Our machining lines move housings of up to 60 kg between pallets, machines and benches by hand and crane, which is slow and has hurt backs. We want a column-mounted pneumatic assist manipulator with a clamp that tilts and rolls the part, guided by one person.

1. Volume: 60 machines a year. Price aim: 15,000 euros each.
2. Payload 60 kg; each station handles one part type. Parts are dry, 170 to 220 mm across two flat sides, which must not be marked. The centre of mass lies within 50 mm of the middle of the grip.
3. Working area: 1.0 to 2.2 m from the column's centre, over a sector of 310°.
4. Height: the part's middle goes from 650 to 1,650 mm above the floor, held from the side or from above. Above 1,200 mm the operator stands on our 800 mm platform.
5. Tilt 90°, from level to straight down. Roll 180°.
6. Hand force up to 60 N. Lifting speed up to 0.4 m/s.
7. Parked, it stays put against 80 N at the handles. Pushed to the end of a swing, it withstands 200 N there.
8. Supply: dry air at 0.7 MPa from a G3/4 drop. There is no electrical supply.
9. If the air fails or a hose bursts, the part must not fall. A hanging part cannot be released. Release takes two hands, to ISO 13851. Somebody on the floor can stop the machine at any height.
10. It stands on a reinforced slab 150 mm thick, on a foot no larger than 700 mm square. Clear height is 4.3 m.
11. No single lift during installation exceeds 150 kg.
12. Duty: 200 parts a shift, two shifts, ten years, indoors among chips and dust.

---

**What the part asks of the arm**

The part weighs 589 N. With the jaws level, its middle sits about 0.5 m ahead of whatever carries the tool, so the arm must resist roughly 300 N·m as well as lift. With my jaw lengths the tilt hinge is 240 mm above the part when it is held from the side and 507 mm above when held from above. The hinge must therefore travel from 890 to 2,157 mm, a lift of 1,267 mm. Two shifts for ten years make about a million swings.

**Keeping the tool upright**

| Layout | At the brief's limits | Result |
|---|---|---|
| Rope balancer on a jib | A rope cannot resist 300 N·m | out |
| Arm on a vertical carriage | About 6.5 kN·m on the carriage; rollers 400 mm apart carry 16 kN each and need 1.7 m of precise guide | drags, costs more |
| Parallelogram links, level forearm, rigid drop arm | Tool stays upright; only pins and bearings | chosen |

The links are 1,400 mm long and pivot 2,770 mm above the floor. They swing from 35° down to 34° up, a lift of 1,586 mm. A 200 mm elbow and a 1,110 mm forearm add horizontal reach, and the elbow folds inward, which a straight jib cannot do. The column, elbow and drop arm turn on upright axes, so gravity does not drive them and they need no motor.

**One pressure for the whole stroke**

About 190 kg hangs beyond the links, an estimate still to be weighed. With the part, 250 kg × 9.81 × 1.4 m = 3,430 N·m; the links bring it to about 3,640.

A 160 mm cylinder with a 40 mm rod pulls down a 350 mm tail behind the mast. Its rod side has 18,850 mm², so the load needs 3,640 / (0.01885 × 0.35) = 0.55 MPa. The foot pin stands almost under the tail. The cylinder's lever divided by the cosine of the link angle therefore stays between 346 and 355 mm, and one regulator setting balances every height to about 1%.

A 700 mm tail would halve the pull but double the stroke to about 800 mm. The closed cylinder would then reach down to about 1,280 mm, half a metre below the head's platform, and its foot would need a long bracket beside the column, so the short tail wins.

With the links level, each pivot carries 17 to 21 kN; at 35° down the upper fork pivot carries √(17² + (17 × tan 35° + 2.5 + 10.4)²) = 30 kN. Plain bushes at a friction of 0.1 would cost about 90 N at the hand, over the limit. I use two sealed spherical roller bearings per pivot.

**Steel where the moment runs**

- Column, 194 × 6 mm: 6.5 kN·m / 161,600 mm³ = 40 MPa away from the air inlet's hole. It reverses with each swing, so the gussets run out to slim tips instead of ending bluntly.
- Main spindle, 80 mm with a 56 mm bore: 6.5 kN·m / 38,200 mm³ = 170 MPa at the upper bearing, hence 42CrMo4 and a 2 mm root fillet.
- Upper link, 100 × 80 × 3 mm, where the tail plates end: 3.3 kN·m / 29,900 mm³ plus 17 kN / 1,020 mm² gives about 127 MPa. With the forearm sideways, twist adds about 29 MPa of shear. S355 yields at 355.

**Force at each axis**

| Axis | Needed | Given |
|---|---|---|
| Lift | 3,640 N·m | 3,950 at 0.6 MPa; only 8% spare on an estimated mass, so the arm must be weighed before release |
| Column brake | 80 N × 3.21 m = 257 N·m | 2 × 0.4 × 1,800 N × 0.206 m = 297 |
| Elbow brake | 80 × 1.61 = 129 | 210 |
| Swivel brake | 80 × 0.50 = 40 | 181 |
| Tilt | about 440 (part 328, rest clamp) | rated 1,050 |
| Roll | 589 × 0.05 = 29, plus the clamp's own offset | 90 |
| Grip | 589 N | 2 × 0.7 × 1,415 = 1,981 N |

The tilt cylinder's lever is 168 mm at its shortest. Each brake caliper floats on two posts, so both pads bear.

**A clamp that centres the part**

One 80 mm cylinder draws one jaw; a rocker and two straps move the other equally, so any width stays on the roll axis. A second cylinder would need synchronising. The gap runs from 150 to 250 mm. Even if only the jaw tips bite, each long rail carriage of the drawn jaw sees 1,415 × (0.377 + 0.078) / 2 = 322 N·m against a rating of 570; the levers are those of grip and strap above the cylinder's line.

**Never dropping the part**

All logic is air. Losing run air shuts the lift valve both ways, sets the brakes and leaves the jaws shut. Check valves sit on the tilt and clamp cylinders and a rupture valve on the balance cylinder. Release needs two shrouded buttons. Side by side on this panel they would be 266 mm apart, which leaves 243 mm between their 23 mm caps where ISO 13851 wants 260; the right one therefore sits 125 mm higher, which puts them 294 mm apart and leaves 271. It first lowers the balance pressure; the jaws open only once the balance cylinder is below 0.44 MPa, which means the part is resting on something, or that the lift has reached its lower end, where the jaws would drop a part hanging 547 mm up. A limit valve on the fork must block opening there; the lowest set-down, at 650 mm, leaves it 103 mm. The pressure is sensed in the cabinet, so once a burst hose has shut the lift valve or the rupture valve, it can read low over a hanging part; the sensing valve must sit on the cylinder itself. Both valves still need a place beside the moving link and cylinder, and lines to the cabinet. None of the five changes I ask for is in the model that follows yet, and all hold up its release.

**Making sixty a year**

The price aim and this volume rule out castings and their patterns. The frame is sawn tube and laser-cut plate, welded.

| Pieces | Material | Process | What it asks |
|---|---|---|---|
| Cheeks, lugs, jaws, decks | S235 | laser, weld | fork, elbow and cylinder pin holes bored in line after welding |
| Column, mast, links, forearm, drop arm | S355 | sawn tube | square ends |
| Housings, bosses, sleeves | S355 | turned | seats of links, elbow, hinge and roll axis finished after welding |
| Spindles, pivot pins | 42CrMo4 | turned | a spindle's bearing seats and thread in one chucking |
| Brake discs | S355 | laser, ground | 8 mm plate ground to 7.5 |
| Calipers | aluminium 6061 | milled | pad and guide bores in one set-up |
| Cabinet, door | stainless 304 | laser, folded | folds on four sides |
| Jaw linings | NBR on aluminium | laser | replaceable |

Cylinders, rotary actuator, valves, bearings and rails are bought.

**Hoses through turning joints**

Supply rises inside the column and through the hollow spindle in 16 mm tube. That tube would wind up, so the column needs a stop. A lug that tips to either side lets it turn 350° first. A 34 mm conduit loops past the elbow and the swivel. Four air lines cross the roll axis in a rotary union and the hollow roll shaft.

**Erection and service**

Anchor and plumb the column, then add the main swivel, disc and mast. The mast's twelve screws go in from above, down the tube, before the fork closes it. Links, balance cylinder, elbow, forearm, drop arm and clamp follow. Linings and calipers come off singly, and the main bearings have a grease nipple.

**Check against the brief**

| Need | Verdict |
|---|---|
| 1 Price | Not costed, so the parts list must be priced before release; served by welded plate and tube, bought cylinders and no casting patterns |
| 2 Part | Met: grip 3.4 times the weight, gap 150 to 250 mm; marking to be tested |
| 3 Area | Met: the drop arm reaches at least 2,457 mm over the whole lift; a hanging part turned inward still reaches 2,217. It folds in to 673 mm or less; 350° |
| 4 Height | Met: part at 547 to 2,133 mm from the side, 280 to 1,865 from above |
| 5 Tilt, roll | Met: 90°, 180° |
| 6 Hand force, speed | Force missed at full speed: the lift line then loses 0.016 MPa × 18,850 mm² × 0.35 / 1.4 = 75 N, and the balance error adds up to 2,600 N × 1.3% = 34 N; the line and its valves must be widened until both, with friction, stay within 60 N; speed to be tested |
| 7 Parking, stops | Parking met sideways while the brakes have air, 92 N at worst; missed up and down: no brake acts there, and even with the stop pressed the shut-in air yields a few centimetres (80 × 1.4 / 0.35 = 320 N, about 3% of the air's force), so the balance cylinder needs a spring-applied rod lock for its full 10.4 kN plus that push; the foot stands just above the platform, so mast and drop arm must grow by the lock's length, for which 0.46 m is free overhead; while on, the lock carries the part in the air's place, so it must also block the jaws' opening, and let go only once the air carries the load again; stops to be tested, above all when run into |
| 8 Air | Met: G3/4, no electrical part |
| 9 Safety | Slide valve on the column at 1,250 mm; release missed at the lift's lower end and after a hose burst; hold, release and two-hand control to be tested |
| 10 Foot, height | Met: 600 mm square, 3.84 m at the top of the lift; a corner anchor's pull, about 6.5 kN·m × 0.339 m / 0.346 m² = 6.4 kN, must be compared with its rating in the 150 mm slab; anchors to be proof-loaded |
| 11 Lifts | Met: column with foot about 96 kg |
| 12 Duty | To be tested; the column's stress range is 80 MPa at the gusset tips; fatigue there, at the air inlet's hole, the spindle's root and the tail plates' ends has yet to be worked out for a million swings |

Weak spots, of which I accept only the second, as each station handles one part type:

- The handles reach 1.92 m at the 1,200 mm limit for floor work, and 2.59 m at the top of the stroke, out of reach from the floor. This stays open: the buyer must say whether hanging parts may be guided from the platform below 1,200 mm too; if not, the handles must come lower.
- The loaded pressure suits one part mass; another part needs a new setting.
- The brakes are applied by air, so with the supply off they hold only as long as their check valve is tight. Springs must apply them with the same 1,800 N and air release them, with no check valve to trap it. The bulkier cylinders need a lower shelf at the elbow and a place under the disc at the column, as only about 6 mm is free at either now.

design.py (build123d, millimetres) builds the pieces and their assembly, and ends with product, the parts list, where each made piece names the folder of its shop programs. Its other words: bodies: what moves as one, the first standing still; joins: how the copies of a body hold; joints: a tree, each at 0 in the pose drawn; stops: copies that meet at the end of a range; loops: pins that close a linkage; followers: pushed along until they touch; cables: drawn only; order: each copy with the way it comes from, and how far; show: about six seconds of the product at work; stands: false if it is held, hung or bolted down; mounted: what a wall, door or bench holds; carries: the load of its use; yearly: how many are made in a year; spec: the ratings, loads, sizes and flows of such a product; drives: what moves each axis; tools: tool points with their payload. Part 1 of 5:

FILE: design.py
"""Column-mounted pneumatic assist manipulator, 60 kg, with a tilting and rolling two-jaw clamp."""

import math
from functools import cache

from build123d import *


def sin(degrees):
    return math.sin(math.radians(degrees))


def cos(degrees):
    return math.cos(math.radians(degrees))


def ring(across, count, start=0):
    """Places evenly spaced on a circle."""
    return [(across / 2 * cos(start + k * 360 / count), across / 2 * sin(start + k * 360 / count)) for k in range(count)]


def grid(wide, high, x=0, y=0):
    """The four corners of a rectangle about (x, y)."""
    return [(x + i * wide / 2, y + j * high / 2) for i in (-1, 1) for j in (-1, 1)]


# ---------------------------------------------------------------- sizes

HEAD_TURN, SLOPE, ELBOW_TURN, SWIVEL_TURN, TILT = -60, 35, -157, 70, 35
LIFT_RANGE, TILT_RANGE, ROLL_RANGE, JAW_TRAVEL = 69, 90, 90, 25

# Skeleton
PIVOT_Z, PIVOT_GAP = 2770, 180  # upper link pivot above the floor; lower pivot below it
LINK, TAIL = 1400, 350
ELBOW_REACH, FOREARM_RISE, FOREARM = 200, 160, 1110
DROP, CRANK, CRANK_ANGLE, ROLL_DROP = 1340, 245, 45, 240

# Stock and fits
HEAVY, PLATE, MEDIUM, LIGHT, SLIM, THIN = 20, 15, 12, 10, 8, 6
SLIP = 0.04  # off a pin that slides into a bored hole
PRESS = 0.03  # interference of bearing rings and bushes
SLIDE = 0.02  # off the seat of a cone that its nut sets
CUT_PLAY = 0.3  # round a pin in a laser-cut hole
SEAT = 1  # depth of a seat that is milled after welding
WELD_PLAY = 0.4  # round a tube that is welded into a cut hole
EDGE, LEAD_IN = 0.8, 0.5  # chamfers of turned pieces and of bored holes
PITCH = {5: 0.8, 6: 1, 8: 1.25, 10: 1.5, 12: 1.75, 16: 2}
CLEAR = {5: 5.5, 6: 6.6, 8: 9, 10: 11, 12: 13.5, 16: 18}
TAP_DEPTH = {5: 12, 6: 17, 8: 15, 10: 18, 12: 23}
SUNK_HEAD = {5: 11.2, 6: 13.44, 12: 26.88}  # ISO 10642
G18, G12, G34 = (9.73, 0.907), (20.96, 1.814), (26.44, 1.814)  # ISO 228 pipe threads G1/8, G1/2 and G3/4: diameter, pitch

# Base and column
BASE = 600
ANCHOR_SQUARE = 480
ANCHORS = grid(ANCHOR_SQUARE, ANCHOR_SQUARE) + ring(ANCHOR_SQUARE, 4)
JACKS = [(150, -235), (235, 150), (-150, 235), (-235, -150)]
GUSSET_TOE, GUSSET_HIGH = 290, 410
RUN_OUT, RUN_OUT_TIP, RUN_OUT_R = 130, 5, 600  # the gusset's top runs out slim on the column's wall
COLUMN_D, MAST_D = 194, 219
COLUMN_WALL, MAST_WALL = 6, 4  # the 6.5 kN m of full reach make 40 MPa in the column, where they reverse, and 46 in the mast
FLANGE_Z, FLANGE_D = 1520, 300
FLANGE_BOLTS = ring(260, 8, 22.5)
COLUMN_LONG = FLANGE_Z - 2 * PLATE
INLET_Z, INLET_D, INLET_LONG = 1250, 38, 22  # air inlet on the far side of the column
INLET_HEAD, SHUT_OFF_LONG, MAIN_TUBE, MAIN_BORE = 20, 85, 16, 12  # supply and lift run in 16 x 12 tube
INLET_OUT = [(INLET_D - 0.2, INLET_LONG)]

# Taper roller bearings: bore, outside, width, cone width, cup width, roller, rollers, raceway angle
TAPERS = {"32216": (80, 140, 35.25, 33, 28, 14.1, 21, 15.6), "32013": (65, 100, 23, 23, 17.5, 8.2, 26, 17),
          "32010": (50, 80, 20, 20, 15.5, 7, 24, 15.7), "32008": (40, 68, 19, 19, 14.5, 6.6, 22, 13.9)}
SEALS = {"Main": (120, 140, 13), "Elbow": (90, 110, 12), "Swivel": (60, 80, 8), "Roll": (50, 68, 8)}
LOCKNUTS = {"Main": (80, 2, 105, 15), "Elbow": (65, 2, 85, 12), "Swivel": (50, 1.5, 70, 11), "Roll": (40, 1.5, 58, 9)}  # thread, pitch, outside, width
NUT_THREAD = {"Main": 26, "Elbow": 38, "Swivel": 16, "Roll": 18}  # its length on the shaft


def two_seats(outside, way, shoulders, long):
    """The bore of a housing with a bearing pressed into each end."""
    return [(outside - PRESS, shoulders[0]), (way, shoulders[1] - shoulders[0]), (outside - PRESS, long - shoulders[1])]


def journal(size, code, long):
    """The locknut's thread and the sliding seat of the cone that it sets, then the tight seat of the cone at the shoulder."""
    d, tight = LOCKNUTS[size][0], TAPERS[code][3] + 2
    return [(d - SLIDE, long - tight), (d + PRESS, tight)]


# Brakes: the pads' centre is a caliper's origin, and x points away from the disc. Each caliper floats on two posts, so that both pads bear:
# 2 x 0.4 x 1800 N hold 297 N m at the column, 210 at the elbow and 181 at the swivel
DISC_T, PAD_D, PAD_T, PAD_INSET = 7.5, 30, 12, 16  # the discs are ground from 8 mm plate
MAIN_DISC, ELBOW_DISC, SWIVEL_DISC = 444, 324, 284
MAIN_STOPS, ELBOW_HOLES, SWIVEL_STOPS = 310, 250, 208  # circles of twelve holes
PAD_GAP, PAD_SUNK, PAD_BORE = 0.5, 3, 30.2  # gap at each pad, its screw under the rubbing face, and the bore that takes its drag
PAD_BACK, PAD_LIFT = DISC_T / 2 + PAD_GAP + PAD_T, 2 * PAD_GAP
CALIPER_W, CALIPER_BACK, CALIPER_FLOOR, CALIPER_TOP = 76, 63, -24, 26
THROAT_X, THROAT_W, JAW_NOSE, JAW_CORNER = 20, 18, 19, 12
BRAKE_SIDE, BRAKE_LONG, BRAKE_SUNK = 75, 37, 8
BRAKE_BOLTS = grid(60, 60)
GUIDES = [(50, -24), (50, 24)]
GUIDE_BUSH, GUIDE_D, FLOAT = (16, 18, 25), 22, 3.5  # bore, outside, length; FLOAT: room each way for run-out and for the head's sag
SHELF_GAP, TONGUE_GAP = 67, 29  # from a disc's middle to the plate that carries the posts
GUIDE_LONG, GUIDE_ROOM = GUIDE_BUSH[2] + 2 * FLOAT, GUIDE_D + 1
GUIDE_POSTS = {name: [(GUIDE_D, gap - GUIDE_LONG / 2), (GUIDE_BUSH[0] - SLIP, GUIDE_LONG)] for name, gap in (("Guide post", SHELF_GAP), ("Tongue post", TONGUE_GAP))}

# Swing stops: a peg on an M12 screw; at elbow and swivel it wears a polyurethane ring, and at the column it tips a lug against one of two buffers
PEG_D, PEG_LONG, PEG_RIM = 20, 20, (28, 2)
PEG_OUT = [(PEG_D, PEG_LONG - PEG_RIM[1]), PEG_RIM]
RING_D, BUFFER_D, BUFFER_LONG, BUFFER_STUD, BUFFER_Y = 40, 40, 25, 14, 50
ELBOW_STOPS, STOP_POST_X, STOP_POST_LAP, STOP_BLOCK_X, STOP_BLOCK_W = 176, 104, 12, 86, 64
STOP_LUG_SWING, STOP_LUG_TIP = 10, 7  # degrees until it meets a buffer; what is then left of its toe between the two ends of the column's travel
STOP_LUG_DROP, STOP_LUG_R, STOP_LUG_NECK, STOP_LUG_TOE, STOP_LUG_ARM, STOP_LUG_EYE = 28, 19, 27, 46, 70, 20.5
EAR_GAP = HEAVY + 2

# Main swivel; steps of turned pieces are (diameter, length), from z = 0 up
HOUSING_Z, HOUSING_D, HOUSING_LONG = 1410, 156, 304
MAIN_SEATS = (37, 253)  # shoulders of the two cups
HOUSING_OUT = [(HOUSING_D, HOUSING_LONG - 26), (178, 26)]
HOUSING_IN = two_seats(TAPERS["32216"][1], 132, MAIN_SEATS, HOUSING_LONG)
MAIN_DISC_BOLTS = ring(160, 8)
MAIN_DISC_Z = HOUSING_Z + HOUSING_LONG
PLATFORM_Z = MAIN_DISC_Z + DISC_T / 2 + SHELF_GAP + PLATE  # the brake and its block fit under it
PLATFORM_R, PLATFORM_TAIL, PLATFORM_NOSE, PLATFORM_W = 135, 360, 180, 200
MAST_FOOT_Z, MAST_FOOT_T = MAIN_DISC_Z + DISC_T + 14, 25  # takes the whole moment from mast to spindle at 120 MPa
MAIN_SPINDLE_Z, MAIN_SPIGOT, MAIN_WAY = 1390, 68, 56
MAIN_SHOULDER = HOUSING_Z + MAIN_SEATS[1] + TAPERS["32216"][2]
MAIN_FILLET, MAIN_CONE_CORNER = 2, 2.5  # root of the spindle's shoulder, and the ISO 355 corner of the 32216 cone that clears it
MAIN_SPINDLE_OUT = [*journal("Main", "32216", MAIN_SHOULDER - MAIN_SPINDLE_Z), (120, MAST_FOOT_Z - MAIN_SHOULDER), (MAIN_SPIGOT - SLIP, 10)]
MAIN_SPINDLE_BOLTS = ring(96, 12)
MAST_FOOT_OUT, MAST_FOOT_IN = [(MAST_D, MAST_FOOT_T)], [(MAIN_SPIGOT, MAST_FOOT_T)]
NIPPLE_Z = 200

# Head
DECK_Z = PLATFORM_Z + PLATE
MAST_Z, MAST_TOP = MAST_FOOT_Z + MAST_FOOT_T, 2363
MAST_HOSE_Z, MAST_GROMMET = 1955, MAST_WALL + 1  # the groove also spans the curve of the wall
FOOT_X, FOOT_Z, LUG_Y = -300, 1870, 40  # foot pin of the balance cylinder
FOOT_LUG_WAIST, FOOT_LUG_RISE = (95, 30), 95  # past the cylinder's cap its lugs rise up the mast, to spread their moment on the wall
MAIN_PAD_R = MAIN_DISC / 2 - PAD_INSET
PLATFORM_BRAKE_BOLTS = [(-x - MAIN_PAD_R, y) for x, y in GUIDES]
BUFFERS = [(MAIN_STOPS / 2, side * BUFFER_Y) for side in (-1, 1)]
BAR_LONG, BAR_W, BAR_HOLES = 270, 24, 240  # flat bars that carry cabinet and receiver
FORK_Z = MAST_TOP + 2 * MEDIUM
CHEEK_W, CHEEK_TOP, CHEEK_T, CHEEK_Y = 184, 2945, LIGHT, 78  # CHEEK_Y: inner faces of the fork's and the elbow's cheeks
RIB_W, RIB_HIGH = 52, 150
ROOF_LONG, ROOF_Z, WEB_HIGH = 145, 2925, 110

# Links and pivots
LINK_W, LINK_H, LINK_WALL = 80, 100, 3
BOSS_D, BOSS_BELLY, BOSS_WAY, BOSS_FLAT = 86, 108, 66, 20
PIVOT_BEARING = (35, 72, 28)  # sealed spherical rollers, static rating 85 kN against 20 kN at the upper fork pivot
SHIM_T = 2  # made up of shim rings to suit each fork as it is welded
BOSS_LONG = 2 * (CHEEK_Y - SHIM_T) - 0.4
BOSS_OUT = [(BOSS_D, (BOSS_LONG - LINK_W) / 2), (BOSS_BELLY, LINK_W), (BOSS_D, (BOSS_LONG - LINK_W) / 2)]
BOSS_IN = two_seats(PIVOT_BEARING[1], BOSS_WAY, (PIVOT_BEARING[2], BOSS_LONG - PIVOT_BEARING[2]), BOSS_LONG)
PIN_D = PIVOT_BEARING[0]
PIN_LONG = 2 * (CHEEK_Y + CHEEK_T) - 0.4
CAP_D, CAP_T, COVER_D = 80, 12, 86
CAP_SUNK, CAP_RECESS = 8, 14
CAP_SCREWS, COVER_SCREWS = ring(54, 4), ring(60, 3)
PIVOT_HOLES = [(0, 0), (0, -PIVOT_GAP)]
FORK_CAP_SCREWS = [(x, y + z) for _, z in PIVOT_HOLES for x, y in CAP_SCREWS]
ELBOW_CAP_SCREWS = COVER_SCREWS + [(x, y - PIVOT_GAP) for x, y in CAP_SCREWS]
TAIL_R, TAIL_ROOT_R, TAIL_LAP = 45, 60, 130
TAIL_HOLES = ring(130, 2)  # for the fixture in which the tail is bored
CONDUIT_D = 34
CLIP_FOOT, CLIP_FOOT_T, CLIP_RISE, CLIP_W = 27, 5, 23, 22
LINK_CLIPS = [400, 790, 1130]

# Headed pins: bore, grip, head diameter, head height; DIN 471 circlips: thickness, groove, groove width
PINS = {"Cylinder pin": (30, 2 * (LUG_Y + LIGHT), 48, 8), "Hinge pin": (30, 168, 56, 10), "Crank pin": (25, 168, 38, 10), "Hanger pin": (25, 74, 38, 8),
        "Lug pin": (20, EAR_GAP + 2 * LIGHT, 26, 4)}
CIRCLIPS = {20: (1.2, 19, 1.3), 25: (1.2, 23.9, 1.3), 30: (1.5, 28.6, 1.6)}
PIN_PLAY, PIN_END = 1.5, 6  # the end play takes up a welded, painted fork
PIN_SHIMS, PIN_SHIM_T = {20: 28, 25: 35, 30: 42}, 1.2  # DIN 988 rings under the circlips, packed to suit; bore: outside
EYE_W = 40

# Tie-rod cylinders: bore, stroke, cap side, cap length, body length, rod, thread, tie-rod square, tie rod, collar height, eye width, eye bore, port
BALANCE = dict(bore=160, stroke=400, side=180, cap=48, body=526, rod=40, thread=36, ties=140, tie=16, collar=15, eye=78, pin=30, end=90, nut=14, af=55, port=G34)
TILTER = dict(bore=125, stroke=350, side=140, cap=55, body=560, rod=32, thread=27, ties=110, tie=12, collar=40, eye=52, pin=25, end=110, nut=13, af=41, port=G12)
EYE_BACK = 55  # rear eye behind the rear cap

# Elbow
LOBE_R, ELBOW_TOP, ELBOW_LOW, ELBOW_END, THROAT_R = 48, 50, -90, 280, 190
ELBOW_DECK_X = 112
SLEEVE_D, SLEEVE_Z, SLEEVE_LONG = 122, -95, 150
ELBOW_SEATS, SHIELD_T = (25, 113), 0.5
SLEEVE_IN = [*two_seats(TAPERS["32013"][1], 94, ELBOW_SEATS, SLEEVE_LONG - SEALS["Elbow"][2]), (SEALS["Elbow"][1] - PRESS, SEALS["Elbow"][2])]
ELBOW_DISC_Z, ELBOW_SPINDLE_Z, ELBOW_SPIGOT = 72.5, -130, 40
ELBOW_SHOULDER = SLEEVE_Z + ELBOW_SEATS[1] + TAPERS["32013"][2]
ELBOW_SPINDLE_OUT = [*journal("Elbow", "32013", ELBOW_SHOULDER - ELBOW_SPINDLE_Z), (90, ELBOW_DISC_Z - ELBOW_SHOULDER), (ELBOW_SPIGOT - SLIP, 18)]
HOLLOW_D, ELBOW_HOLLOW, SWIVEL_HOLLOW = 30, 200, 100  # both spindles are drilled from above to lighten the arm
ELBOW_SPINDLE_BOLTS, ELBOW_PEG = ring(66, 6), [(-ELBOW_STOPS / 2, 0)]
ELBOW_TAP_DEPTH = 20.5  # the holes end short of the bearing's shoulder
ELBOW_PAD_R = ELBOW_DISC / 2 - PAD_INSET
END_PLATE_X, END_PLATE_T = 264, 6
SHELF_LONG, SHELF_W, SHELF_T = 140, 90, 12
SHELF_Z = ELBOW_DISC_Z + DISC_T / 2 - SHELF_GAP
HUB_D, ROOT_D = 224, 244
ROOT_SCREWS = [(95 * cos(a), side * 95 * sin(a)) for side in (-1, 1) for a in (54, 90, 126)]

# Forearm
ARM_W, ARM_H, ARM_WALL = 80, 100, 3
NOSE_X, NOSE_R = -88, 60
ARM_START = NOSE_X + NOSE_R
ROOT_RIB_X, ROOT_RIB_W, ROOT_RIB_HIGH = 31, 62, 68
TIP_BACK, TIP_FRONT, TIP_W = 95, 55, 100
ARM_LONG = FOREARM - TIP_BACK - ARM_START
ARM_CLIPS = [215, 575, 870]
SWIVEL_SEATS = (-20, 14)
TIP_SEAT, TIP_WAY = TAPERS["32010"][1] - PRESS, 72
TIP_POCKET = (68, 84, 12, 40)  # lightens it from inside the forearm
LID_SCREWS = grid(78, 78)
TONGUE_T, TONGUE_LONG = 8, 190
SWIVEL_PAD_R = SWIVEL_DISC / 2 - PAD_INSET
SWIVEL_DISC_Z = -ARM_H / 2 - TONGUE_T - TONGUE_GAP - DISC_T / 2
SWIVEL_SPIGOT, SWIVEL_FLANGE = 60, (164, 14)
SWIVEL_SHOULDER = SWIVEL_SEATS[0] - TAPERS["32010"][2]
SWIVEL_SPINDLE_OUT = [(SWIVEL_SPIGOT - SLIP, 7), SWIVEL_FLANGE, (60, SWIVEL_SHOULDER - SWIVEL_DISC_Z - DISC_T - SWIVEL_FLANGE[1]), *journal("Swivel", "32010", 88)[::-1]]
DROP_SCREWS = ring(132, 4)

# Drop arm
DROP_SIDE, DROP_WALL, DROP_FLANGE_D = 90, 3, 164
DROP_TOP = SWIVEL_DISC_Z - LIGHT
DROP_LONG = DROP + 45 + DROP_TOP
HINGE_BOSS_D, HINGE_BOSS_LONG = 50, 119.6
BUSH = (30, 38, 30, 46, 4)  # bore, outside, length, flange, flange thickness
HANGER_X, HANGER_Z, HANGER_Y = -195, -365, 27
HANGER_R, HANGER_FOOT = 30, 150  # the long foot spreads the tilt cylinder's moment on the drop arm's wall
STOP_PLATE_LONG, STOP_PLATE_W, STOP_PLATE_Z, STOP_X = 67, 168, 20, 85
STOP_RIB_W, STOP_RIB_HIGH, STOP_RIB_Y = 20, 62, 33
TIES = [-405, -725, -1255]

# Control station
COLLAR_Z, COLLAR_H, COLLAR_BAR, COLLAR_PLAY = -1158, 90, 20, 1.5  # the play at each side takes the tube's tolerance and the paint
COLLAR_W = DROP_SIDE + 2 * (COLLAR_PLAY + COLLAR_BAR)
COLLAR_SCREWS = grid(COLLAR_W - COLLAR_BAR, 62)
BRACKET_SIDE, BRACKET_WALL, BRACKET_Y, BRACKET_Z = 30, 3, 125, -1150
BRACKET_X = -DROP_SIDE / 2 - LIGHT - BRACKET_SIDE / 2
BOX_X, BOX_Y, BOX_Z = -345, 100, -1125
BOX_W, BOX_H, BOX_D, BOX_T, BOX_END_T, PANEL_T = 310, 254, 80, 3, 4, 2
HANDLE_X, HANDLE_Z, HANDLE_D = 192, 62, 20
POSTS, POST_LONG = grid(220, 224), 75
BUTTONS = [(-133, -60), (0, -70), (133, 65)]  # release (left hand), grip, release (right hand); the outer two are shrouded, with over 260 mm between their caps, as ISO 13851 asks
SELECTORS = [(-70, -5), (0, -5), (70, -5)]  # tilt, roll, brakes
STOP_BUTTON = (-95, 75)
BOX_HOLES = [(-85, -89), (5, 22), (70, -95)]  # from the arm, to the tilt cylinder, to the tool
SIGNAL_HOLE = (-45, 112)  # for the white tube
GROMMET_HOLE, GROMMET_WALL, SMALL_HOLE, GLAND_THREAD = 25, 3, 11, 40

# Tilting body: x runs along the jaws from the hinge
WRIST_Y, WRIST_LOBE, WRIST_TOP, WRIST_FRONT, WRIST_BACK, WRIST_LOW = 66, 35, 12, 130, 70, -300
WRIST_PLATE_T, WRIST_TIE_Z = 8, -130
CRANK_W = 80
MOUNT_W, MOUNT_UP, MOUNT_DOWN, MOUNT_HOLE = 206, 105, 90, 70
ROTATOR_BOLTS = grid(180, 104, 0, -8)
ROTATOR_FACE, ROTATOR_DEEP, ROTATOR_HALF, ROTATOR_CAP, RACK_DROP = WRIST_BACK - MEDIUM, 120, 300, 104, 22
ROLL_SLEEVE_D, ROLL_SLEEVE_LONG = 90, 110
ROLL_SEATS = (35, 81)
ROLL_SLEEVE_IN = two_seats(TAPERS["32008"][1], 62, ROLL_SEATS, ROLL_SLEEVE_LONG)
UNION_D, UNION_LONG, UNION_PORTS = 68, 150, [(-1, 45), (-1, 70), (1, 45), (1, 70)]  # so that it swings clear of the control box
UNION_SCREWS = ring(84, 4, 45)

# Clamp: x across the jaws, y up, z along the roll axis
BACK_Z, BACK_R = 208, 125
ROLL_SHAFT_Z, ROLL_END, ROLL_WAY, ROLL_SPIGOT = 10, 30, 16, 63
ROLL_SHOULDER = WRIST_BACK + ROLL_SEATS[1] + TAPERS["32008"][2]
ROLL_SHAFT_OUT = [(ROLL_END - SLIP, WRIST_BACK - ROLL_SHAFT_Z), *journal("Roll", "32008", ROLL_SHOULDER - WRIST_BACK), (50, BACK_Z - LIGHT - ROLL_SHOULDER),
                  (126, LIGHT), (ROLL_SPIGOT - SLIP, 6)]
ROLL_BOLTS = ring(100, 6, 30)
KEY, KEY_SUNK, KEY_Z = (8, 7, 40), 4, 35  # DIN 6885
RAIL_Y, RAIL_LONG, RAIL_W, RAIL_H, RAIL_SINK = 112, 365, 23, 22, 9
RAIL_SCREWS = [(x, 0) for x in range(-150, 151, 60)]
RAIL_HOLES = [(x, side * RAIL_Y) for side in (-1, 1) for x, _ in RAIL_SCREWS]
RAIL_SEAT_W = RAIL_W + 1  # the rail is pushed against its inner shoulder
CARRIAGE_X, CARRIAGE_H, CARRIAGE_W, CARRIAGE_HOLES = 103, 40, 48, (50, 35)
CARRIAGE_BODY, CARRIAGE_LONG = 78.6, 104.6  # long type, rated 570 N m in pitch against 225 at 6 bar
RISER_W, RISER_DEEP, RISER_HIGH = 70, 50, 72
BACK_FACE = BACK_Z + LIGHT
RAIL_Z = BACK_FACE - SEAT
JAW_Z = RAIL_Z + CARRIAGE_H + RISER_HIGH - SEAT
FRAME_Y, FRONT_W, TIE_T, TIE_LAP = 140, 84, 10, 10
TIE_LONG = JAW_Z - LIGHT - BACK_Z + TIE_LAP
BRIDGE_X, BRIDGE_W = 12, 100  # plate that carries the clamp cylinder
BRIDGE_HIGH = JAW_Z - LIGHT - BACK_FACE
TIE_SCREWS, BRIDGE_SCREWS = (-28, 28), (-20, 0, 20)  # the front is screwed on, so that a cutter reaches the rails' seats
FRONT_SCREWS = [(x, side * (FRAME_Y + TIE_T / 2)) for side in (-1, 1) for x in TIE_SCREWS] + [(BRIDGE_X + LIGHT / 2, y) for y in BRIDGE_SCREWS]
GRIPPER_SIDE, GRIPPER_LONG, GRIPPER_OUT = 95.5, 104, 10
GRIPPER_BOLTS = grid(72, 72)
GRIPPER_Z = BACK_FACE + BRIDGE_HIGH / 2
JAW_IN, JAW_OUT, JAW_BASE_H = 69, 145, 276
RISER_SEAT_Y = RAIL_Y - RISER_DEEP / 2 - 1
JAW_LONG, JAW_H, JAW_WEB_T, JAW_RIB_W = 305, 144, 8, 27
GRIP_HALF, LINING_T, BACKING_T, LINING_LONG, LINING_H = 100, 9, 6, 275, 128  # LINING_T: rubber and backing together
JAW_CROSS = 166
LINING_SCREWS = [(x, y) for x in (98, 198, 284) for y in (-50, 50)]
JAW_SLOTS = [(90, 86), (228, 80)]
PULL_W = 50
PUSH_ROD_LONG = JAW_IN + BRIDGE_X + LIGHT - GRIPPER_OUT - JAW_TRAVEL
ROCKER_R, JAW_PIN = 45, (82, 40)
ROCKER_EYE, STRAP_EYE, JOURNAL_LONG, JOURNAL_HEAD = 20, 14, MEDIUM + 0.8, 2.5  # the linkage turns on headed journals that its screws clamp
STRAP = math.dist((0, ROCKER_R), JAW_PIN)
FEELER_Y, FEELER_Z, FEELER_H, FEELER_PORT, FEELER_STROKE = -100, 7, 20, 12, 3  # the right jaw presses it in when the jaws close on nothing
FEELER_WAYS = [(x, FEELER_PORT) for x in (-10, 0, 10)]  # jaws empty, inlet, jaws apart
SENSOR_HIGH = 14

# Valve cabinet and air receiver
CABINET_X, CABINET_Z, CABINET_W, CABINET_H, CABINET_D, CABINET_T = -95, 2085, 320, 470, 160, 1.2
CABINET_SCREWS = grid(BAR_HOLES, 424)
DOOR_D, DOOR_GAP = 19, 1
HINGE_Y, HINGE_OUT = 150, 5.2
LOCK, LOCK_GRIP, LOCK_HOLE = (128, -120), 25.2, (19.2, 16.2)  # double-D hole of a 19 mm cam lock
GLAND_X, FEED_X, PILOT_X, BRAKE_LINE_X, ENTRY_Z = -45, 55, 10, -45, 48
SUPPLY_HOLE, TANK_HOLE = (-CABINET_X, MAST_HOSE_Z - CABINET_Z), (-40, -35)
VALVE_SCREW = 14  # each valve has two M5 holes, this far to each side of its centre
CABINET_VALVES = {"Filter regulator": [(-10, -130, 0)], "Non-return valve": [(-110, -130, 0)], "Distributor": [(-110, -15, 0)], "Pilot regulator": [(-40, 10, 0), (40, -57, 90)],
                  "Selecting valve": [(40, 10, 0)], "Booster relay": [(FEED_X, 110, 0)], "Set-down valve": [(FEED_X, 190, 0)], "Release valve": [(125, 110, 0)],
                  "Supply monitor": [(115, -55, 0)], "Brake valve": [(-110, 150, 0)]}  # x, y, angle
BOX_VALVES = {"Valve island": [(38, 84, 0)], "Signal distributor": [(-115, 32, 0)], "Shuttle valve": [(125, 0, 90)]}
TANK_X, TANK_Z, TANK_D, TANK_LONG, TANK_STRAPS = 60, 2025, 168, 396, 220

# ---------------------------------------------------------------- frames

UP, DOWN = Rot(0, 0, 0), Rot(180, 0, 0)  # where a piece's own z points
TO_X, FROM_X = Location(Plane.YZ), Location(Plane((0, 0, 0), (0, -1, 0), (-1, 0, 0)))
NEAR, FAR = Rot(90, 0, 0), Rot(-90, 0, 0)  # to -y and to +y


def aimed(start, goal):
    """A frame at start, in the x-z plane, whose z points at goal."""
    return Pos(start[0], 0, start[1]) * Rot(0, math.degrees(math.atan2(goal[0] - start[0], goal[1] - start[1])), 0)


WORLD = Location()
HEAD = Rot(0, 0, HEAD_TURN)
UPPER = HEAD * Pos(0, 0, PIVOT_Z) * Rot(0, SLOPE, 0)
LOWER = Pos(0, 0, -PIVOT_GAP) * UPPER
ELBOW = UPPER * Pos(LINK, 0, 0) * Rot(0, -SLOPE, 0)
KNUCKLE = ELBOW * Pos(ELBOW_REACH, 0, 0)
HUB = KNUCKLE * Rot(0, 0, ELBOW_TURN)
ARM = HUB * Pos(0, 0, FOREARM_RISE)
TIP = ARM * Pos(FOREARM, 0, 0)
POST = TIP * Rot(0, 0, SWIVEL_TURN)
HINGE = POST * Pos(0, 0, -DROP)
WRIST = HINGE * Rot(0, TILT, 0)
CRANK_LINE = WRIST * Rot(0, 180 - CRANK_ANGLE, 0)
CLAMP = WRIST * Pos(0, 0, -ROLL_DROP) * TO_X
JAWS = [CLAMP * Pos(0, 0, JAW_Z) * Rot(0, 0, a) for a in (0, 180)]  # right, left
PIVOTS = [frame * Pos(0, 0, -k * PIVOT_GAP) for frame in (HEAD * Pos(0, 0, PIVOT_Z), ELBOW) for k in (0, 1)]
BOSSES = [UPPER, LOWER, UPPER * Pos(LINK, 0, 0) * Rot(0, 180, 0), LOWER * Pos(LINK, 0, 0) * Rot(0, 180, 0)]
CABINET = HEAD * Pos(CABINET_X, -MAST_D / 2 - LIGHT, CABINET_Z) * NEAR
TANK = HEAD * Pos(TANK_X, MAST_D / 2 + LIGHT, TANK_Z)
STATION = POST * Pos(BOX_X, BOX_Y, BOX_Z) * FROM_X
CALIPERS = [HEAD * Pos(-MAIN_PAD_R, 0, MAIN_DISC_Z + DISC_T / 2) * Rot(0, 180, 0),
            KNUCKLE * Pos(ELBOW_PAD_R, 0, ELBOW_DISC_Z + DISC_T / 2), TIP * Pos(SWIVEL_PAD_R, 0, SWIVEL_DISC_Z + DISC_T / 2)]
FLOATING = [Pos(0, 0, -PAD_GAP) * place for place in CALIPERS]  # a released caliper lies lightly on its upper pad
PEGS = [HEAD * Pos(-MAIN_STOPS / 2, 0, MAIN_DISC_Z + DISC_T + PEG_LONG) * DOWN, HUB * Pos(-ELBOW_STOPS / 2, 0, ELBOW_DISC_Z) * DOWN,
        POST * Pos(-SWIVEL_STOPS / 2, 0, SWIVEL_DISC_Z + DISC_T)]
LUG_PIVOT = HEAD * Pos(MAIN_STOPS / 2, 0, PLATFORM_Z - STOP_LUG_DROP) * TO_X

TAIL_PIN = (-TAIL * cos(SLOPE), PIVOT_Z + TAIL * sin(SLOPE))
BALANCE_LINE = HEAD * aimed((FOOT_X, FOOT_Z), TAIL_PIN)
BALANCE_SPAN = math.dist((FOOT_X, FOOT_Z), TAIL_PIN)


def crank_pin(tilt):
    return -CRANK * cos(CRANK_ANGLE - tilt), -DROP - CRANK * sin(CRANK_ANGLE - tilt)


TILT_LINE = POST * aimed((HANGER_X, HANGER_Z), crank_pin(TILT))
TILT_SPAN = math.dist((HANGER_X, HANGER_Z), crank_pin(TILT))
BALANCE_SHUT = BALANCE_SPAN - BALANCE["stroke"] + 1  # eye to eye with the rod right in
TILT_SHUT = math.dist((HANGER_X, HANGER_Z), crank_pin(0)) - TILTER["stroke"] + 0.1  # the rod eye is set so that the jaws are level with the rod right out
GRIPPER = CLAMP * Pos(BRIDGE_X + LIGHT, 0, GRIPPER_Z) * FROM_X  # the clamp cylinder's front face
ROTATOR = CLAMP * Pos(0, -RACK_DROP, ROTATOR_FACE - ROTATOR_DEEP / 2 - 8)  # middle of the rack

# ---------------------------------------------------------------- features

RISE, SINK = (Align.CENTER, Align.CENTER, Align.MIN), (Align.CENTER, Align.CENTER, Align.MAX)


def holes(places, d, plane=Plane.XY):
    """Holes right through; a tapped one has its thread's diameter."""
    with Locations(plane), Locations(*places):
        Cylinder(d / 2, 2000, mode=Mode.SUBTRACT)


def blind_holes(places, d, depth, plane):
    with Locations(plane), Locations(*places):
        Cylinder(d / 2, depth, align=SINK, mode=Mode.SUBTRACT)


def tapped(places, d, plane, depth=None):
    """Blind threads, drilled three pitches deeper than they are tapped."""
    depth = depth or TAP_DEPTH[d]
    blind_holes(places, d, depth, plane)
    blind_holes(places, round(d - PITCH[d] + 0.01, 1), depth + 3 * PITCH[d], plane)


def countersink(places, d, mouth, plane):
    with Locations(plane), Locations(*places):
        Cone(d / 2, mouth / 2, (mouth - d) / 2, align=SINK, mode=Mode.SUBTRACT)


def bored(places, d, face=0):
    """Bored holes through a plate, with a lead-in on the face at that height, from which the pin or spigot enters."""
    holes(places, d)
    for x, y in places:
        countersink([(0, 0)], d, d + 2 * LEAD_IN, Plane((x, y, face), z_dir=(0, 0, 1 if face else -1)))


def contour(steps, way=1, edge=EDGE):
    """(radius, z) along stepped diameters with every standing corner chamfered; way is 1 outside and -1 in a bore."""
    points, z = [], 0
    for k, (d, long) in enumerate(steps):
        for end, other in ((0, k - 1), (1, k + 1)):
            stands = min(edge, way * (d - steps[other][0]) / 2) if 0 <= other < len(steps) else edge
            corner = [(d / 2 - way * stands, z + end * long), (d / 2, z + end * long + (1 - 2 * end) * edge)]
            points += corner[::1 - 2 * end] if stands > 0 else [(d / 2, z + end * long)]
        z += long
    return list(dict.fromkeys((round(r, 6), round(z, 6)) for r, z in points))


def length(steps):
    return sum(long for _, long in steps)


def half_section(outside, inside=None, edge=EDGE):
    """What a turned piece is revolved from."""
    back = contour(inside, -1, edge) if inside else [(0, 0), (0, length(outside))]
    with BuildSketch(Plane.XZ) as half:
        Polygon(*contour(outside, 1, edge), *back[::-1], align=None)
    return half.sketch


def box_section(wide, high, wall):
    """Cold-formed hollow section, lying along x."""
    with BuildSketch(Plane.YZ) as section:
        RectangleRounded(wide, high, 2 * wall)
        RectangleRounded(wide - 2 * wall, high - 2 * wall, wall, mode=Mode.SUBTRACT)
    return section.sketch


def lever(start, r0, end, r1):
    """Two circles on the x axis with their tangents."""
    lean = math.degrees(math.asin((r0 - r1) / (end - start)))
    with BuildSketch() as outline:
        Polygon(*[(x + r * sin(lean), s * r * cos(lean)) for x, r, s in ((start, r0, -1), (end, r1, -1), (end, r1, 1), (start, r0, 1))], align=None)
        for x, r in ((start, r0), (end, r1)):
            with Locations((x, 0)):
                Circle(r)
    return outline.sketch


def flat(wide, high, thick):
    """A plain rectangular plate."""
    with BuildPart() as plate:
        Box(wide, high, thick, align=RISE)
    return plate.part


def rib(wide, high, thick, toe=10):
    """A triangular rib with blunt ends."""
    with BuildPart() as plate:
        with BuildSketch():
            Polygon((0, 0), (wide, 0), (wide, toe), (toe, high), (0, high), align=None)
        extrude(amount=thick)
    return plate.part


def tray(wide, high, deep, t, sides):
    """Sheet with flanges folded up at an inside radius of one thickness; sides are the directions in which they lie."""
    with BuildPart() as sheet:
        Box(wide - 4 * t * (0 in sides), high - 4 * t * (90 in sides), t, align=RISE)
        for a in sides:
            out, along = (wide, high - 4 * t * (90 in sides)) if a % 180 == 0 else (high, wide - 4 * t)
            with BuildSketch(Plane.XZ.rotated((0, 0, a))):
                with Locations((out / 2 - 2 * t, 2 * t)):
                    Circle(2 * t)
                    Circle(t, mode=Mode.SUBTRACT)
                    Rectangle(2 * t, 2 * t, align=(Align.MIN, Align.MAX), mode=Mode.INTERSECT)
                with Locations((out / 2, 2 * t)):
                    Rectangle(t, deep - 2 * t, align=(Align.MAX, Align.MIN))
            extrude(amount=along / 2, both=True)
    return sheet.part


# ---------------------------------------------------------------- base, column and main swivel


def make_base_plate():
    with BuildPart() as plate:
        with BuildSketch():
            RectangleRounded(BASE, BASE, 25)
        extrude(amount=PLATE)
        holes(ANCHORS, CLEAR[16])
        holes(JACKS, 12)
        holes([(0, 0)], 180)  # drains and vents the column
    return plate.part


def make_gusset():
    with BuildPart() as gusset:
        with BuildSketch() as outline:
            wide, tip = GUSSET_TOE - COLUMN_D / 2, GUSSET_HIGH + RUN_OUT
            knee = (22, GUSSET_HIGH)
            Polygon((12, 0), (wide, 0), (wide, 30), knee, (RUN_OUT_TIP, tip), (0, tip), (0, 12), align=None)  # the corner clears the column's seam
            fillet(outline.vertices().sort_by_distance(knee)[0], RUN_OUT_R)
        extrude(amount=THIN)
    return gusset.part


def make_column():
    with BuildPart() as tube:
        Cylinder(COLUMN_D / 2, COLUMN_LONG, align=RISE)
        Cylinder(COLUMN_D / 2 - COLUMN_WALL, COLUMN_LONG, align=RISE, mode=Mode.SUBTRACT)
        blind_holes([(0, 0)], INLET_D, 20, Plane((0, COLUMN_D / 2, INLET_Z - PLATE), z_dir=(0, 1, 0)))
    return tube.part


def make_inlet_socket():  # G3/4
    with BuildPart() as socket:
        revolve(half_section(INLET_OUT), Axis.Z)
        holes([(0, 0)], G34[0])
    return socket.part


def flange_ring(thick, bore):
    with BuildPart() as flange:
        Cylinder(FLANGE_D / 2, thick, align=RISE)
        holes([(0, 0)], bore)
        holes(FLANGE_BOLTS, CLEAR[16])
    return flange.part


def make_flange():
    return flange_ring(MEDIUM, MAST_D - 15)


def make_housing_flange():
    """One is welded round the housing, the other on the column with a full-depth seam."""
    return flange_ring(PLATE, HOUSING_D + WELD_PLAY)


def make_main_housing():
    with BuildPart() as housing:
        revolve(half_section(HOUSING_OUT, HOUSING_IN), Axis.Z)
        tapped(MAIN_DISC_BOLTS, 8, Plane.XY.offset(HOUSING_LONG))
        blind_holes([(0, 0)], 6, 25, Plane((0, HOUSING_D / 2, NIPPLE_Z), z_dir=(0, 1, 0)))
    return housing.part


def make_main_spindle():  # hollow for the supply hose
    with BuildPart() as spindle:
        revolve(half_section(MAIN_SPINDLE_OUT, [(MAIN_WAY, length(MAIN_SPINDLE_OUT))]), Axis.Z)
        shoulder = spindle.edges().filter_by(GeomType.CIRCLE).filter_by(lambda e: math.isclose(e.arc_center.Z, MAIN_SHOULDER - MAIN_SPINDLE_Z))
        fillet(shoulder.sort_by(SortBy.RADIUS)[0], MAIN_FILLET)
        tapped(MAIN_SPINDLE_BOLTS, 12, Plane.XY.offset(MAST_FOOT_Z - MAIN_SPINDLE_Z))
    return spindle.part


def brake_disc(across, stops, hole, bolts, screw):
    with BuildPart() as disc:
        Cylinder(across / 2, DISC_T, align=RISE)
        holes(ring(stops, 12), hole)
        holes(bolts, CLEAR[screw])
    return disc.part


def make_main_disc():
    with BuildPart() as disc:
        add(brake_disc(MAIN_DISC, MAIN_STOPS, CLEAR[12], MAIN_DISC_BOLTS, 8))
        holes([(0, 0)], 130)  # its lip keeps the seal in
        holes(ring(234, 10, 18), 48)
    return disc.part


# ---------------------------------------------------------------- head and fork


def make_platform():
    """Welded round the mast; it carries the balance cylinder, the brake and the stop lug."""
    with BuildPart() as platform:
        with BuildSketch() as outline:
            with Locations((-PLATFORM_TAIL, 0)):
                Rectangle(PLATFORM_TAIL + PLATFORM_NOSE, PLATFORM_W, align=(Align.MIN, Align.CENTER))
            fillet(outline.vertices().group_by(Axis.X)[-1], 45)
            Circle(PLATFORM_R)
            fillet(outline.vertices().filter_by(lambda v: v.X < PLATFORM_R), 20)
        extrude(amount=PLATE)
        holes([(0, 0)], MAST_D + WELD_PLAY)
        holes(PLATFORM_BRAKE_BOLTS, CLEAR[10])
        holes(BUFFERS, 8)
    return platform.part


def make_mast_foot():
    with BuildPart() as foot:
        revolve(half_section(MAST_FOOT_OUT, MAST_FOOT_IN), Axis.Z)
        holes(MAIN_SPINDLE_BOLTS, CLEAR[12])
    return foot.part


def make_mast():
    with BuildPart() as tube:
        Cylinder(MAST_D / 2, MAST_TOP - MAST_Z, align=RISE)
        Cylinder(MAST_D / 2 - MAST_WALL, MAST_TOP - MAST_Z, align=RISE, mode=Mode.SUBTRACT)
        blind_holes([(0, 0)], GROMMET_HOLE, 20, Plane((0, -MAST_D / 2, MAST_HOSE_Z - MAST_Z), z_dir=(0, -1, 0)))
    return tube.part


def make_foot_lug():
    with BuildPart() as lug:
        with BuildSketch():
            high, mast = FOOT_Z - DECK_Z, -FOOT_X - math.sqrt((MAST_D / 2) ** 2 - LUG_Y**2)
            Circle(36)
            Polygon((-52, -high), (mast - 10, -high), (mast, 10 - high), (mast, FOOT_LUG_RISE), (mast - 10, FOOT_LUG_RISE), FOOT_LUG_WAIST,
                    (0, 36), (-32, 16.5), (-52, 12 - high), align=None)  # runs on to the mast
        extrude(amount=LIGHT)
        bored([(0, 0)], BALANCE["pin"], LIGHT)
    return lug.part


def make_stop_lug():
    """Hangs from its pin. Swung to either side, its toe lies flat on the peg and one arm flat on a buffer."""
    lean, level = sin(STOP_LUG_SWING) / cos(STOP_LUG_SWING), (STOP_LUG_DROP - BUFFER_LONG) / cos(STOP_LUG_SWING)
    toe = [(STOP_LUG_TIP / 2 / cos(STOP_LUG_SWING) + down * lean, -down) for down in (STOP_LUG_TOE, STOP_LUG_NECK)]
    right = [*toe, (24, -22), (STOP_LUG_ARM, -18), (STOP_LUG_ARM, level - STOP_LUG_ARM * lean)]
    with BuildPart() as lug:
        with BuildSketch():
            Polygon(*right, (0, level), *[(-x, y) for x, y in right[::-1]], align=None)
            Circle(STOP_LUG_R)
        extrude(amount=HEAVY)
        holes([(0, 0)], STOP_LUG_EYE)
    return lug.part


def make_stop_ear():
    with BuildPart() as ear:
        with BuildSketch():
            Circle(STOP_LUG_R)
            Rectangle(2 * STOP_LUG_R, STOP_LUG_DROP, align=(Align.CENTER, Align.MIN))
        extrude(amount=LIGHT)
        holes([(0, 0)], PINS["Lug pin"][0] + CUT_PLAY)
    return ear.part


def make_stop_peg():  # its rim keeps the ring on, or is its foot
    with BuildPart() as peg:
        revolve(half_section(PEG_OUT, edge=LEAD_IN), Axis.Z)
        holes([(0, 0)], 12)
    return peg.part


def make_carrier_bar():
    with BuildPart() as bar:
        Box(BAR_LONG, BAR_W, LIGHT, align=RISE)
        holes(ring(BAR_HOLES, 2), 8)
    return bar.part


def make_brake_block():
    with BuildPart() as block:
        with Locations((GUIDES[0][0], 0)):
            Box(30, CALIPER_W, PLATE, align=RISE)
        holes(GUIDES, CLEAR[10])
    return block.part


def make_fork_foot():
    with BuildPart() as foot:
        Cylinder(FLANGE_D / 2, MEDIUM, align=RISE)
        holes(FLANGE_BOLTS, CLEAR[16])
    return foot.part


def make_fork_cheek():
    """The upper pivot is the origin."""
    low, top, half = FORK_Z - PIVOT_Z, CHEEK_TOP - PIVOT_Z, CHEEK_W / 2
    with BuildPart() as cheek:
        with BuildSketch():
            Polygon((-half, low), (half, low), (half, top - 14), (half - 14, top), (30 - half, top), (-half, top - 30), align=None)
        extrude(amount=CHEEK_T)
        bored(PIVOT_HOLES, PIN_D, CHEEK_T)
        holes(FORK_CAP_SCREWS, 8)
    return cheek.part


def make_fork_rib():
    return rib(RIB_W, RIB_HIGH, SLIM)


def make_fork_roof():
    return flat(ROOF_LONG, 2 * CHEEK_Y, THIN)


def make_fork_web():
    return flat(2 * CHEEK_Y, WEB_HIGH, THIN)


# ---------------------------------------------------------------- links and pivots


def make_link_tube():
    with BuildPart() as tube:
        extrude(box_section(LINK_W, LINK_H, LINK_WALL), LINK - 2 * BOSS_FLAT)
    return tube.part


def make_clip_pad():  # gives a clip's screw more thread than the tube's wall has
    with BuildPart() as pad:
        with Locations((0, -12)):
            Box(CLIP_W, CLIP_FOOT + 19, THIN, align=(Align.CENTER, Align.MIN, Align.MIN))
        holes([(0, CLIP_FOOT)], 5)
    return pad.part


def make_link_boss():  # two bearing seats, and a notch for the tube's end
    with BuildPart() as boss:
        revolve(half_section(BOSS_OUT, BOSS_IN), Axis.Z)
        with Locations((BOSS_FLAT, 0, BOSS_LONG / 2)):
            Box(BOSS_BELLY, BOSS_BELLY, LINK_W + WELD_PLAY, align=(Align.MIN, Align.CENTER, Align.CENTER), mode=Mode.SUBTRACT)
    return boss.part


def make_tail_plate():
    with BuildPart() as plate:
        with BuildSketch():
            add(lever(-TAIL, TAIL_R, 0, TAIL_ROOT_R))
            add(lever(0, TAIL_ROOT_R, TAIL_LAP - 26, 26))
        extrude(amount=LIGHT)
        holes([(0, 0)], BOSS_D + WELD_PLAY)
        holes(TAIL_HOLES, CLEAR[6])
        bored([(-TAIL, 0)], BALANCE["pin"], LIGHT)
    return plate.part


PIVOT_PIN_OUT = [(PIN_D - SLIP / 2, PIN_LONG)]


def make_pivot_pin():
    with BuildPart() as pin:
        revolve(half_section(PIVOT_PIN_OUT), Axis.Z)
    return pin.part


def end_cap(across, screws):
    """Its screws lie sunk in it."""
    with BuildPart() as cap:
        revolve(half_section([(across, CAP_T)]), Axis.Z)
        holes(screws, CLEAR[8])
        blind_holes(screws, CAP_RECESS, CAP_SUNK, Plane.XY.offset(CAP_T))
    return cap.part


def make_pivot_cap():
    with BuildPart() as cap:
        add(end_cap(CAP_D, CAP_SCREWS))
        holes([(0, 0)], 5)  # takes a conduit clip
    return cap.part


def make_pivot_cover():
    return end_cap(COVER_D, COVER_SCREWS)


def pin_steps(name):
    bore, grip, head, high = PINS[name]
    return [(head, high), (bore - SLIP, grip + PIN_PLAY + PIN_END)]


def headed_pin(name):
    """A circlip keeps it in."""
    bore, grip, _, high = PINS[name]
    _, groove, wide = CIRCLIPS[bore]
    with BuildPart() as pin:
        revolve(half_section(pin_steps(name)), Axis.Z)
        with BuildSketch(Plane.XZ):
            with Locations((groove / 2, high + grip + PIN_PLAY)):
                Rectangle(3, wide, align=Align.MIN)
        revolve(axis=Axis.Z, mode=Mode.SUBTRACT)
    return pin.part


def make_cylinder_pin():
    return headed_pin("Cylinder pin")


def make_hinge_pin():
    return headed_pin("Hinge pin")


def make_crank_pin():
    return headed_pin("Crank pin")


def make_hanger_pin():
    return headed_pin("Hanger pin")


def make_lug_pin():
    return headed_pin("Lug pin")


SLEEVES = {"Tail spacer": (40, 30.5, LUG_Y - EYE_W / 2 - 1), "Crank spacer": (32, 25.5, WRIST_Y + SLIM - EYE_W / 2 - 1),
           "Push rod": (20, 12.5, PUSH_ROD_LONG)}  # outside, bore, length


def sleeve(name):
    outside, bore, long = SLEEVES[name]
    with BuildPart() as tube:
        revolve(half_section([(outside, long)], edge=LEAD_IN), Axis.Z)
        holes([(0, 0)], bore)
    return tube.part


def make_tail_spacer():
    return sleeve("Tail spacer")


def make_crank_spacer():
    return sleeve("Crank spacer")


def make_push_rod():
    return sleeve("Push rod")


# ---------------------------------------------------------------- elbow


def make_elbow_cheek():
    """The upper pivot is the origin; a hollow arc runs from the lower lobe into the underside."""
    rise = -PIVOT_GAP - (ELBOW_LOW - THROAT_R)
    throat_x = math.sqrt((LOBE_R + THROAT_R) ** 2 - rise**2)
    meet = Vector(0, -PIVOT_GAP) + Vector(throat_x, -rise) * LOBE_R / (LOBE_R + THROAT_R)
    with BuildPart() as cheek:
        with BuildSketch():
            with BuildLine():
                Polyline((throat_x, ELBOW_LOW), (ELBOW_END, ELBOW_LOW), (ELBOW_END, ELBOW_TOP), (0, ELBOW_TOP))
                RadiusArc((0, ELBOW_TOP), (-LOBE_R, ELBOW_TOP - LOBE_R), -LOBE_R)
                Line((-LOBE_R, ELBOW_TOP - LOBE_R), (-LOBE_R, -PIVOT_GAP))
                ThreePointArc((-LOBE_R, -PIVOT_GAP), (0, -PIVOT_GAP - LOBE_R), meet)
                RadiusArc(meet, (throat_x, ELBOW_LOW), THROAT_R)
            make_face()
        extrude(amount=CHEEK_T)
        bored(PIVOT_HOLES, PIN_D, CHEEK_T)
        holes(ELBOW_CAP_SCREWS, 8)
    return cheek.part


def make_elbow_deck():
    with BuildPart() as deck:
        with Locations((ELBOW_DECK_X - ELBOW_REACH, 0)):
            Box(ELBOW_END - ELBOW_DECK_X, 2 * CHEEK_Y, LIGHT, align=(Align.MIN, Align.CENTER, Align.MIN))
        holes([(0, 0)], SLEEVE_D + WELD_PLAY)
    return deck.part


def make_elbow_end():
    return flat(2 * CHEEK_Y, ELBOW_TOP - ELBOW_LOW - 2 * LIGHT, END_PLATE_T)


def make_elbow_sleeve():
    with BuildPart() as housing:
        revolve(half_section([(SLEEVE_D, SLEEVE_LONG)], SLEEVE_IN), Axis.Z)
    return housing.part


def make_brake_shelf():
    """The pads' centre is the origin."""
    root = END_PLATE_X + END_PLATE_T - ELBOW_REACH - ELBOW_PAD_R
    with BuildPart() as shelf:
        with BuildSketch() as outline:
            with Locations((root, 0)):
                Rectangle(SHELF_LONG, SHELF_W, align=(Align.MIN, Align.CENTER))
            fillet(outline.vertices().group_by(Axis.X)[-1], 8)
        extrude(amount=SHELF_T)
        holes(GUIDES, CLEAR[10])
    return shelf.part


def make_stop_post():  # stands on the shelf and hooks over the upper deck
    edge, low, top = ELBOW_END - ELBOW_REACH, SHELF_Z - ELBOW_TOP, ELBOW_DISC_Z - 2.5 - ELBOW_TOP
    with BuildPart() as post:
        with BuildSketch():
            Polygon((edge, low), (STOP_POST_X, low), (STOP_POST_X, top), (edge - STOP_POST_LAP, top), (edge - STOP_POST_LAP, 0), (edge, 0), align=None)
            with Locations((edge, 0)):
                Circle(4, mode=Mode.SUBTRACT)  # clears the deck's edge
        extrude(amount=HEAVY)
    return post.part


def make_elbow_spindle():
    with BuildPart() as spindle:
        revolve(half_section(ELBOW_SPINDLE_OUT), Axis.Z)
        tapped(ELBOW_SPINDLE_BOLTS, 12, Plane.XY.offset(ELBOW_DISC_Z - ELBOW_SPINDLE_Z), ELBOW_TAP_DEPTH)
        blind_holes([(0, 0)], HOLLOW_D, ELBOW_HOLLOW, Plane.XY.offset(length(ELBOW_SPINDLE_OUT)))
    return spindle.part

def make_elbow_disc():
    with BuildPart() as disc:
        add(brake_disc(ELBOW_DISC, ELBOW_HOLES, CLEAR[8], ELBOW_SPINDLE_BOLTS + ELBOW_PEG, 12))
        bored([(0, 0)], ELBOW_SPIGOT)
    return disc.part


def make_elbow_hub():
    with BuildPart() as hub:
        Cylinder(HUB_D / 2, PLATE, align=RISE)
        bored([(0, 0)], ELBOW_SPIGOT)
        holes(ELBOW_SPINDLE_BOLTS + ELBOW_PEG, CLEAR[12])
        countersink(ELBOW_PEG, CLEAR[12], SUNK_HEAD[12], Plane.XY.offset(PLATE))
        holes(ROOT_SCREWS, 12)
    return hub.part


# ---------------------------------------------------------------- forearm and swivel


def make_root_flange():
    with BuildPart() as flange:
        Cylinder(ROOT_D / 2, PLATE, align=RISE)
        holes([(0, 0)], 88)  # room for the hub's screws
        holes(ROOT_SCREWS, CLEAR[12])
    return flange.part


def make_root_rib():
    return rib(ROOT_RIB_W, ROOT_RIB_HIGH, THIN, 8)


def make_forearm():
    with BuildPart() as tube:
        extrude(box_section(ARM_W, ARM_H, ARM_WALL), ARM_LONG)
    return tube.part


def make_nose_side():
    with BuildPart() as side:
        with BuildSketch() as outline:
            Rectangle(NOSE_R, ARM_H, align=(Align.MAX, Align.MIN))
            with Locations((0, ARM_H - NOSE_R)):
                Rectangle(NOSE_R, NOSE_R, align=(Align.MAX, Align.MIN), mode=Mode.SUBTRACT)
            with BuildLine():
                Polyline((-NOSE_R, ARM_H - NOSE_R), (0, ARM_H - NOSE_R), (0, ARM_H))
                RadiusArc((0, ARM_H), (-NOSE_R, ARM_H - NOSE_R), -NOSE_R)
            make_face()
        extrude(amount=ARM_WALL)
    return side.part


def make_nose_strip():
    """Rolled to the nose's curve; it lies on its straight end."""
    straight = ARM_H - NOSE_R
    with BuildPart() as strip:
        with BuildSketch(Plane.XZ):
            with Locations((straight, NOSE_R)):
                Circle(NOSE_R)
                Circle(NOSE_R - ARM_WALL, mode=Mode.SUBTRACT)
                Rectangle(NOSE_R, NOSE_R, align=(Align.MIN, Align.MAX), mode=Mode.INTERSECT)
            Rectangle(straight, ARM_WALL, align=Align.MIN)
        extrude(amount=ARM_W / 2 - ARM_WALL, both=True)
    return strip.part


def make_tip_block():
    """Holds both bearings of the swivel."""
    half = ARM_H / 2
    with BuildPart() as block:
        with BuildSketch(Plane.YZ.offset(-TIP_BACK)):
            RectangleRounded(TIP_W, ARM_H, 2)
        extrude(amount=TIP_BACK + TIP_FRONT)
        holes([(0, 0)], TIP_WAY)
        for plane, deep in ((Plane.XY.offset(half), half - SWIVEL_SEATS[1]), (Plane((0, 0, -half), z_dir=(0, 0, -1)), half + SWIVEL_SEATS[0])):
            blind_holes([(0, 0)], TIP_SEAT, deep, plane)
            countersink([(0, 0)], TIP_SEAT, TIP_SEAT + 2 * EDGE, plane)
        tapped(LID_SCREWS, 8, Plane.XY.offset(half))
        with BuildSketch(Plane.YZ.offset(-TIP_BACK)):
            RectangleRounded(*TIP_POCKET[:3])
        extrude(amount=TIP_POCKET[3], mode=Mode.SUBTRACT)
    return block.part


def make_tip_lid():
    with BuildPart() as lid:
        with BuildSketch():
            RectangleRounded(TIP_W, TIP_W, 8)
        extrude(amount=LIGHT)
        holes(LID_SCREWS, CLEAR[8])
    return lid.part


def make_brake_tongue():
    with BuildPart() as tongue:
        with BuildSketch() as outline:
            with Locations((-TIP_BACK + 10, 0)):
                Rectangle(TIP_BACK - 10 + TONGUE_LONG, TIP_W, align=(Align.MIN, Align.CENTER))
            chamfer(outline.vertices().group_by(Axis.X)[-1], 12)
        extrude(amount=TONGUE_T)
        holes([(0, 0)], 84)
        holes([(SWIVEL_PAD_R + x, y) for x, y in GUIDES], CLEAR[10])
    return tongue.part


STOP_BLOCK_HIGH = TONGUE_GAP - DISC_T / 2 - 3


def make_stop_block():  # hangs from the tongue, ahead of the caliper
    return flat(STOP_BLOCK_W, STOP_BLOCK_HIGH, PLATE)
